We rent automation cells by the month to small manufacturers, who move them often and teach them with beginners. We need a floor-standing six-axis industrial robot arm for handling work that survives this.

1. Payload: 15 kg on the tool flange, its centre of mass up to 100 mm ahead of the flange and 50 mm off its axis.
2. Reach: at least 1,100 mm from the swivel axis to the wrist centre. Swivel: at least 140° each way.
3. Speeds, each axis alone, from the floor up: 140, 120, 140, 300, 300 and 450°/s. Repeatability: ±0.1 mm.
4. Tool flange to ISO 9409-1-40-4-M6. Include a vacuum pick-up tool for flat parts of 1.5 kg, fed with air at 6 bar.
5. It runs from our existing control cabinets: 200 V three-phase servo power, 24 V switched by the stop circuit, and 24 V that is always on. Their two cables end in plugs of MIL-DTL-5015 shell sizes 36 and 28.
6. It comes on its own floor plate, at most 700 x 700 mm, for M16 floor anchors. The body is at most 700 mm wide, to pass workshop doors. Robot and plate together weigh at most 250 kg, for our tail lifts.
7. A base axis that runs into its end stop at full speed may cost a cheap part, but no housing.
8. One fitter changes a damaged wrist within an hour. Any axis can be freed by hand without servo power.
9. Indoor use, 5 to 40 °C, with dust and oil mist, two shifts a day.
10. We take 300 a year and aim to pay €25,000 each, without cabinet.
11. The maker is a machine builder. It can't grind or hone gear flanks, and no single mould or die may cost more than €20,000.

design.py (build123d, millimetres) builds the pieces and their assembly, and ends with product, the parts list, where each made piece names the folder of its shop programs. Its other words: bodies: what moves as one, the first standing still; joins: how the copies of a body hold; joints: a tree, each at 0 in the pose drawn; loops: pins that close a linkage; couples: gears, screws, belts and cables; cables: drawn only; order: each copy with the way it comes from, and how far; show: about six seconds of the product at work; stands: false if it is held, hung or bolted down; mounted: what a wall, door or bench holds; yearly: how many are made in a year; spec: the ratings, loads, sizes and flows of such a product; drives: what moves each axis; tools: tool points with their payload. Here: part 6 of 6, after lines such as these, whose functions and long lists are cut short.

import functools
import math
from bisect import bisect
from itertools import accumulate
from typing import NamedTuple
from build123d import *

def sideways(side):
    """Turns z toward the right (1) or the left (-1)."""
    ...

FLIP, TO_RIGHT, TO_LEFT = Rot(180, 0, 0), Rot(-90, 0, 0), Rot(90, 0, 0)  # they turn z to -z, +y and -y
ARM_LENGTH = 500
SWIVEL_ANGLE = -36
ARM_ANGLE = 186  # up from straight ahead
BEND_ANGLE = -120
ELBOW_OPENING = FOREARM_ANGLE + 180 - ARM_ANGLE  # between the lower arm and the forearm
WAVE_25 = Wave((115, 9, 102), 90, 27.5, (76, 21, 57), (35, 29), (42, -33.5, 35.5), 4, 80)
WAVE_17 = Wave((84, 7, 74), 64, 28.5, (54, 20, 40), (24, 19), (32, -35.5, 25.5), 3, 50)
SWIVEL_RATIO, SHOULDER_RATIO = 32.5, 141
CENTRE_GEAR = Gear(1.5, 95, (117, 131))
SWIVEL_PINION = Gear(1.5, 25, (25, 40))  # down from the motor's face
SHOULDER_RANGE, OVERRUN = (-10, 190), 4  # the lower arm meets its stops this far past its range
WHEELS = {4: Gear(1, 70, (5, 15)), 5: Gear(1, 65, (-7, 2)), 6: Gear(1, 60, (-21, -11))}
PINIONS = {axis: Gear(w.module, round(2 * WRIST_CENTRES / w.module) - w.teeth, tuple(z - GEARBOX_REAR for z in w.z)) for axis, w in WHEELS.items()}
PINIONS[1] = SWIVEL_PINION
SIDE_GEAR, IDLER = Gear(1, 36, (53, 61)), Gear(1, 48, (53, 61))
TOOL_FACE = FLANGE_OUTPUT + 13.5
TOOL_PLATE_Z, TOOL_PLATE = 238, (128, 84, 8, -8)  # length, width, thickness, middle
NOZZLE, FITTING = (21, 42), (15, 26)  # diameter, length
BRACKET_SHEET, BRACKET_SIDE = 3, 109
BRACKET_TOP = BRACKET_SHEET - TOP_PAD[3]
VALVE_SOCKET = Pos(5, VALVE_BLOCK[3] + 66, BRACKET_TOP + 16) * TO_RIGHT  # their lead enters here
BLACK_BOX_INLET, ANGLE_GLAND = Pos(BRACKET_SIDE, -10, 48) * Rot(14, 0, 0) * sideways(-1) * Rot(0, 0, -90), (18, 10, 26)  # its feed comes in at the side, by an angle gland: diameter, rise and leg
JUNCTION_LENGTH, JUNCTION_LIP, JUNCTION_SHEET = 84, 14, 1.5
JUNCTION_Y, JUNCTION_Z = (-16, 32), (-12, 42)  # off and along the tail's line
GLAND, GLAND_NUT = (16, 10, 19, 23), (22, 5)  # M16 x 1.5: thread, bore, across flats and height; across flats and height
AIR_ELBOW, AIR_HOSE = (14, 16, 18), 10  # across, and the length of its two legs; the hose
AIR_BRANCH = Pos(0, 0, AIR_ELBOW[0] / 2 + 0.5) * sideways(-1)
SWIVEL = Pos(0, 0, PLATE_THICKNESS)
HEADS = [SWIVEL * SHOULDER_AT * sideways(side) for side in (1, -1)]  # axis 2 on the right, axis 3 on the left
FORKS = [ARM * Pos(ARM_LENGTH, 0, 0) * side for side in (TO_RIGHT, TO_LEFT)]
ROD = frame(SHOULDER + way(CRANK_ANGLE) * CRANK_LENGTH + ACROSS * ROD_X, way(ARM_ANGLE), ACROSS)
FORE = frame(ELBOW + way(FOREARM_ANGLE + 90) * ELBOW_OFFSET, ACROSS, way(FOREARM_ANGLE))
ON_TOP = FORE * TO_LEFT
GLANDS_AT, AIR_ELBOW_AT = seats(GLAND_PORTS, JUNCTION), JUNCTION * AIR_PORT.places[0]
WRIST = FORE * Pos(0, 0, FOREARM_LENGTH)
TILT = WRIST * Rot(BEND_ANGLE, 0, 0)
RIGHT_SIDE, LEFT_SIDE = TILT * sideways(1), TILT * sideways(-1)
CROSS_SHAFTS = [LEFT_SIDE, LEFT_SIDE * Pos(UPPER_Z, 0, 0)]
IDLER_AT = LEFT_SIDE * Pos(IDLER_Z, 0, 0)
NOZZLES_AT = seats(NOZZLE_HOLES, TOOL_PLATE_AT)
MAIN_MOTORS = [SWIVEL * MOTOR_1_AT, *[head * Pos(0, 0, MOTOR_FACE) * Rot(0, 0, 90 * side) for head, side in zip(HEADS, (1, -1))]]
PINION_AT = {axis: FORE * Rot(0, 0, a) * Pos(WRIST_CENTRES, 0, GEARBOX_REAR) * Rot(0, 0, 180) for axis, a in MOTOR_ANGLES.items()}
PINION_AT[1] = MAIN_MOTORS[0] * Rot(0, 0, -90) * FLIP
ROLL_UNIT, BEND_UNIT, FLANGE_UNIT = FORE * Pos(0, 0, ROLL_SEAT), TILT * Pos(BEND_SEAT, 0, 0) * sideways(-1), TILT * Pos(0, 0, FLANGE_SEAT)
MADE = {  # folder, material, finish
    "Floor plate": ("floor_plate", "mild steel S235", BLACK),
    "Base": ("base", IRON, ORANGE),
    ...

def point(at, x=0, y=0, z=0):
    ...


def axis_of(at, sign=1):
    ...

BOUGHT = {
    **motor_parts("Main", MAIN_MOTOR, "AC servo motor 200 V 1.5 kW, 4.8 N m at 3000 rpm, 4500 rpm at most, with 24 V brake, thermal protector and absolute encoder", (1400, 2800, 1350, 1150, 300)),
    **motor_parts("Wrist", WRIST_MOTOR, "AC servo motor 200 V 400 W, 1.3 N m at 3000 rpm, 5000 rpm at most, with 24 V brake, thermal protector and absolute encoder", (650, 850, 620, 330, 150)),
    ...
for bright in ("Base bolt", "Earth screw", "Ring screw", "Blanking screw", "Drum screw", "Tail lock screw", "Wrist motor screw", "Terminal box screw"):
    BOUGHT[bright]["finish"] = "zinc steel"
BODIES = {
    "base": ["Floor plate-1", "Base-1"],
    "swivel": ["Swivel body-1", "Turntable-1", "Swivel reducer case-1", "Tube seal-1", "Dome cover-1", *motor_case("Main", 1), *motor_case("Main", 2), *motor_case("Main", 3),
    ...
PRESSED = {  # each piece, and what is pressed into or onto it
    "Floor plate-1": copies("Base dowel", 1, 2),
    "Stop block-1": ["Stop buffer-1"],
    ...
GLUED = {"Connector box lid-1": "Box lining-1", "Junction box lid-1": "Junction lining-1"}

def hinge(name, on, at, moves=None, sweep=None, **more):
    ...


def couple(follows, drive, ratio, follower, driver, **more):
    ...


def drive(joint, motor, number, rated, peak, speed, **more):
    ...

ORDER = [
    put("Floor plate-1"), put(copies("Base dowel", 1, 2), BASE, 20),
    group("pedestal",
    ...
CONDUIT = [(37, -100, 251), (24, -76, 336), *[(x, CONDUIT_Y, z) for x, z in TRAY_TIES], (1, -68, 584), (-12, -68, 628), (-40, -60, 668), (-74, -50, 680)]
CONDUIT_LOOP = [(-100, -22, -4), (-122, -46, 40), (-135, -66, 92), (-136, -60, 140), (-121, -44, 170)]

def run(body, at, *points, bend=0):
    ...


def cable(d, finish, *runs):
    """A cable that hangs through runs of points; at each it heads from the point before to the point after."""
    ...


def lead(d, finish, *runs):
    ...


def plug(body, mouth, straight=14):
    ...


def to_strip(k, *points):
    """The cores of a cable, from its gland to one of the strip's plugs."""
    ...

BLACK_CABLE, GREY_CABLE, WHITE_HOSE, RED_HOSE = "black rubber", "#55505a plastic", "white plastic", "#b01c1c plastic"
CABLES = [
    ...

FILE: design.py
    *[lead(8, finish, run("tilt", TILT, CONDUIT_LOOP[-1], (-104, -40 + 10 * k, 184)), plug("flange", nozzle * Pos(0, 0, -TOOL_PLATE[2] - FITTING[1]) * FLIP, 30))
      for k, (finish, nozzle) in enumerate(zip((RED_HOSE, WHITE_HOSE), NOZZLES_AT))],
    cable(3, BLACK_CABLE, run("tilt", TILT, CONDUIT_LOOP[-1], (-100, -34, 200), (-92, -17, 236)), run("flange", TILT, (-72, -10, 240))),
    cable(3, BLACK_CABLE, run("forearm", FORE, CONDUIT[4], (-52, -58, 610)), run("tilt", TILT, (-81, 23, 93), (-102, 34, 117), (-60, 20, 150), (-34, 10, 160))),
    lead(GLAND[1], GREY_CABLE, run("forearm", GLANDS_AT[0], (0, 0, -8), (0, 0, GLAND[3] + 52)), run("forearm", FORE, (140, 258, -211), (130, 347, -255), bend=120)),  # the user's 24 V and signals
    lead(AIR_HOSE, GREY_CABLE, run("forearm", AIR_ELBOW_AT * AIR_BRANCH, (0, 0, AIR_ELBOW[2])), run("forearm", AIR_ELBOW_AT * AIR_BRANCH, (0, 0, 90), bend=150), run("forearm", FORE, (128, 382, -278))),  # the user's air
    to_strip(3, (JUNCTION_LENGTH - 8, 17, 23), (57, 17, 23)),
    to_strip(1, (56, 16, JUNCTION_Z[0] + 8), (56, 16, 18)),
    lead(GLAND[1], "aluminium", run("forearm", GLANDS_AT[1], (0, 0, -8), (0, 0, GLAND[3] + 26)), run("forearm", FORE, (100.5, 12, -104)),
         plug("forearm", ON_TOP * BLACK_BOX_INLET * Pos(ANGLE_GLAND[2], 0, ANGLE_GLAND[1]) * sideways(1), 14)),  # the terminal box's feed, in a bright braid
    cable(5, BLACK_CABLE, run("forearm", ON_TOP * VALVE_SOCKET, (0, 0, -8), (0, 0, 0)), run("forearm", ON_TOP, (7, 152, BRACKET_TOP + 15), (28, 168, 119), (88, 176, 76), (BRACKET_SIDE + 27, 156, 50), (BRACKET_SIDE + 27, 138, 48))),  # the valves' lead
]

product = {
    "name": "Six-axis handling robot, 15 kg payload",
    "yearly": 300,
    "pieces": {**{name: {"folder": folder, "material": material, "finish": finish} for name, (folder, material, finish) in MADE.items()}, **BOUGHT},
    "bodies": BODIES,
    "joins": [[piece, other, "press"] for piece, others in PRESSED.items() for other in others] + [[lid, lining, "glue"] for lid, lining in GLUED.items()],
    "joints": [
        hinge("swivel", "base", SWIVEL, sweep=[-160 - SWIVEL_ANGLE, 160 - SWIVEL_ANGLE]),
        hinge("shoulder", "swivel", HEADS[0], "lower arm", [end - ARM_ANGLE for end in SHOULDER_RANGE]),
        hinge("elbow", "lower arm", FORKS[0], "forearm", [10 - ELBOW_OPENING, 120 - ELBOW_OPENING], after={"bend": -BEND_ANGLE}),
        hinge("roll", "forearm", WRIST, "wrist", [-180, 180]),
        hinge("bend", "wrist", RIGHT_SIDE, "tilt", [-120 - BEND_ANGLE, 120 - BEND_ANGLE]),
        hinge("flange", "tilt", FLANGE_UNIT, sweep=[-360, 360]),
        hinge("crank", "swivel", HEADS[1] * FLIP),
        hinge("link rod", "crank", ROD),
        hinge("centre gear", "swivel", SWIVEL),
        hinge("swivel rotor", "swivel", MAIN_MOTORS[0]),
        hinge("shoulder rotor", "swivel", HEADS[0]),
        hinge("elbow rotor", "swivel", HEADS[1] * FLIP),
        hinge("roll wheel", "forearm", FORE),
        hinge("roll rotor", "forearm", PINION_AT[4]),
        hinge("bend rotor", "forearm", PINION_AT[5]),
        hinge("flange rotor", "forearm", PINION_AT[6]),
        hinge("middle tube", "wrist", WRIST),
        hinge("central shaft", "wrist", WRIST),
        hinge("bend shaft", "wrist", RIGHT_SIDE),
        hinge("first cross shaft", "wrist", RIGHT_SIDE),
        hinge("idler", "tilt", IDLER_AT * FLIP),
        hinge("second cross shaft", "tilt", CROSS_SHAFTS[1] * FLIP),
        hinge("flange shaft", "tilt", FLANGE_UNIT),
    ],

    "loops": [{"between": ["link rod", "forearm"], "at": point(ROD, ARM_LENGTH), "axis": axis_of(ROD)}],
    "couples": [
        couple("centre gear", "swivel", -SWIVEL_RATIO, "Swivel reducer input-1", "Swivel reducer carrier-1", unit=True),
        couple("swivel rotor", "centre gear", -CENTRE_GEAR.teeth / SWIVEL_PINION.teeth, "Swivel pinion-1", "Centre gear-1"),
        couple("shoulder rotor", "shoulder", -SHOULDER_RATIO, "Shoulder reducer input gear-1", "Shoulder reducer output-1", unit=True),
        couple("elbow rotor", "crank", -SHOULDER_RATIO, "Shoulder reducer input gear-2", "Shoulder reducer output-2", unit=True),
        couple("roll wheel", "roll", -WAVE_25.ratio, "Wrist reducer input-1", "Wrist reducer output-1", unit=True),
        couple("roll rotor", "roll wheel", -WHEELS[4].teeth / PINIONS[4].teeth, "Roll pinion-1", "Roll wheel-1"),
        couple("bend shaft", "bend", WAVE_25.ratio + 1, "Wrist reducer input-2", "Wrist reducer housing-2", unit=True),
        couple("middle tube", "bend shaft", 1, "Large mitre gear-1", "Large mitre gear-2"),
        couple("bend rotor", "middle tube", -WHEELS[5].teeth / PINIONS[5].teeth, "Bend pinion-1", "Bend wheel-1"),
        couple("flange shaft", "flange", -WAVE_17.ratio, "Flange reducer input-1", "Flange reducer output-1", unit=True),
        couple("second cross shaft", "flange shaft", 1, "Small mitre gear-3", "Small mitre gear-4"),
        couple("idler", "second cross shaft", -SIDE_GEAR.teeth / IDLER.teeth, "Idler gear-1", "Side gear-2"),
        couple("first cross shaft", "idler", -IDLER.teeth / SIDE_GEAR.teeth, "Side gear-1", "Idler gear-1"),
        couple("central shaft", "first cross shaft", -1, "Small mitre gear-1", "Small mitre gear-2"),
        couple("flange rotor", "central shaft", -WHEELS[6].teeth / PINIONS[6].teeth, "Flange pinion-1", "Flange wheel-1"),
    ],
    "drives": [
        drive("swivel", "Main", 1, 470, 1225, 140),
        drive("shoulder", "Main", 2, 412, 1029, 120),  # it holds less than the whole arm's moment, since motor 3 takes the forearm's through the link
        drive("elbow", "Main", 3, 412, 800, 140, **{"with": "shoulder"}),  # 10.4 kN in the link at its shortest lever, under half its bearings' static rating
        drive("roll", "Wrist", 1, 63, 137, 300),
        drive("bend", "Wrist", 2, 63, 137, 300, **{"with": "roll"}),
        drive("flange", "Wrist", 3, 16, 34, 450, **{"with": "bend"}),  # it turns with the roll too
    ],
    "tools": [{"on": "Tool flange-1", "at": point(TILT, z=TOOL_FACE), "payload_kg": 15}],
    "cables": CABLES,
    "order": ORDER,
    "show": [
        {"move": {"shoulder": -100, "elbow": 55, "bend": 60}, "seconds": 1.5},
        {"move": {"swivel": -70, "shoulder": -135, "elbow": 75, "bend": 70}, "seconds": 1.3},
        {"move": {"shoulder": -100, "elbow": 55, "roll": 90, "flange": 180}, "seconds": 1.2},
        {"move": {"swivel": 100, "shoulder": -135, "elbow": 75, "roll": 0, "bend": 70, "flange": -90}, "seconds": 1.7},
        {"move": {"swivel": 0, "shoulder": 0, "elbow": 0, "bend": 0, "flange": 0}, "seconds": 1.8},
    ],
    "stands": False,  # it is anchored to the floor, and works behind a guard whose door cuts the drives
    "mounted": ["Floor plate-1"],
    "spec": {
        "grams": 215000,  # an estimate: 145 kg of robot, 67 kg of floor plate and 3 kg of the user's fittings
        "volts": 200,
        "mates": [["Tool flange-1", "PCD 40"]],
        "flows": [{"of": "air", "bar": -0.85, "in": point(nozzle, z=NOZZLE[1] + 2), "out": point(nozzle, z=2 - TOOL_PLATE[2] - FITTING[1]), "bore": 4} for nozzle in NOZZLES_AT],
    },
}
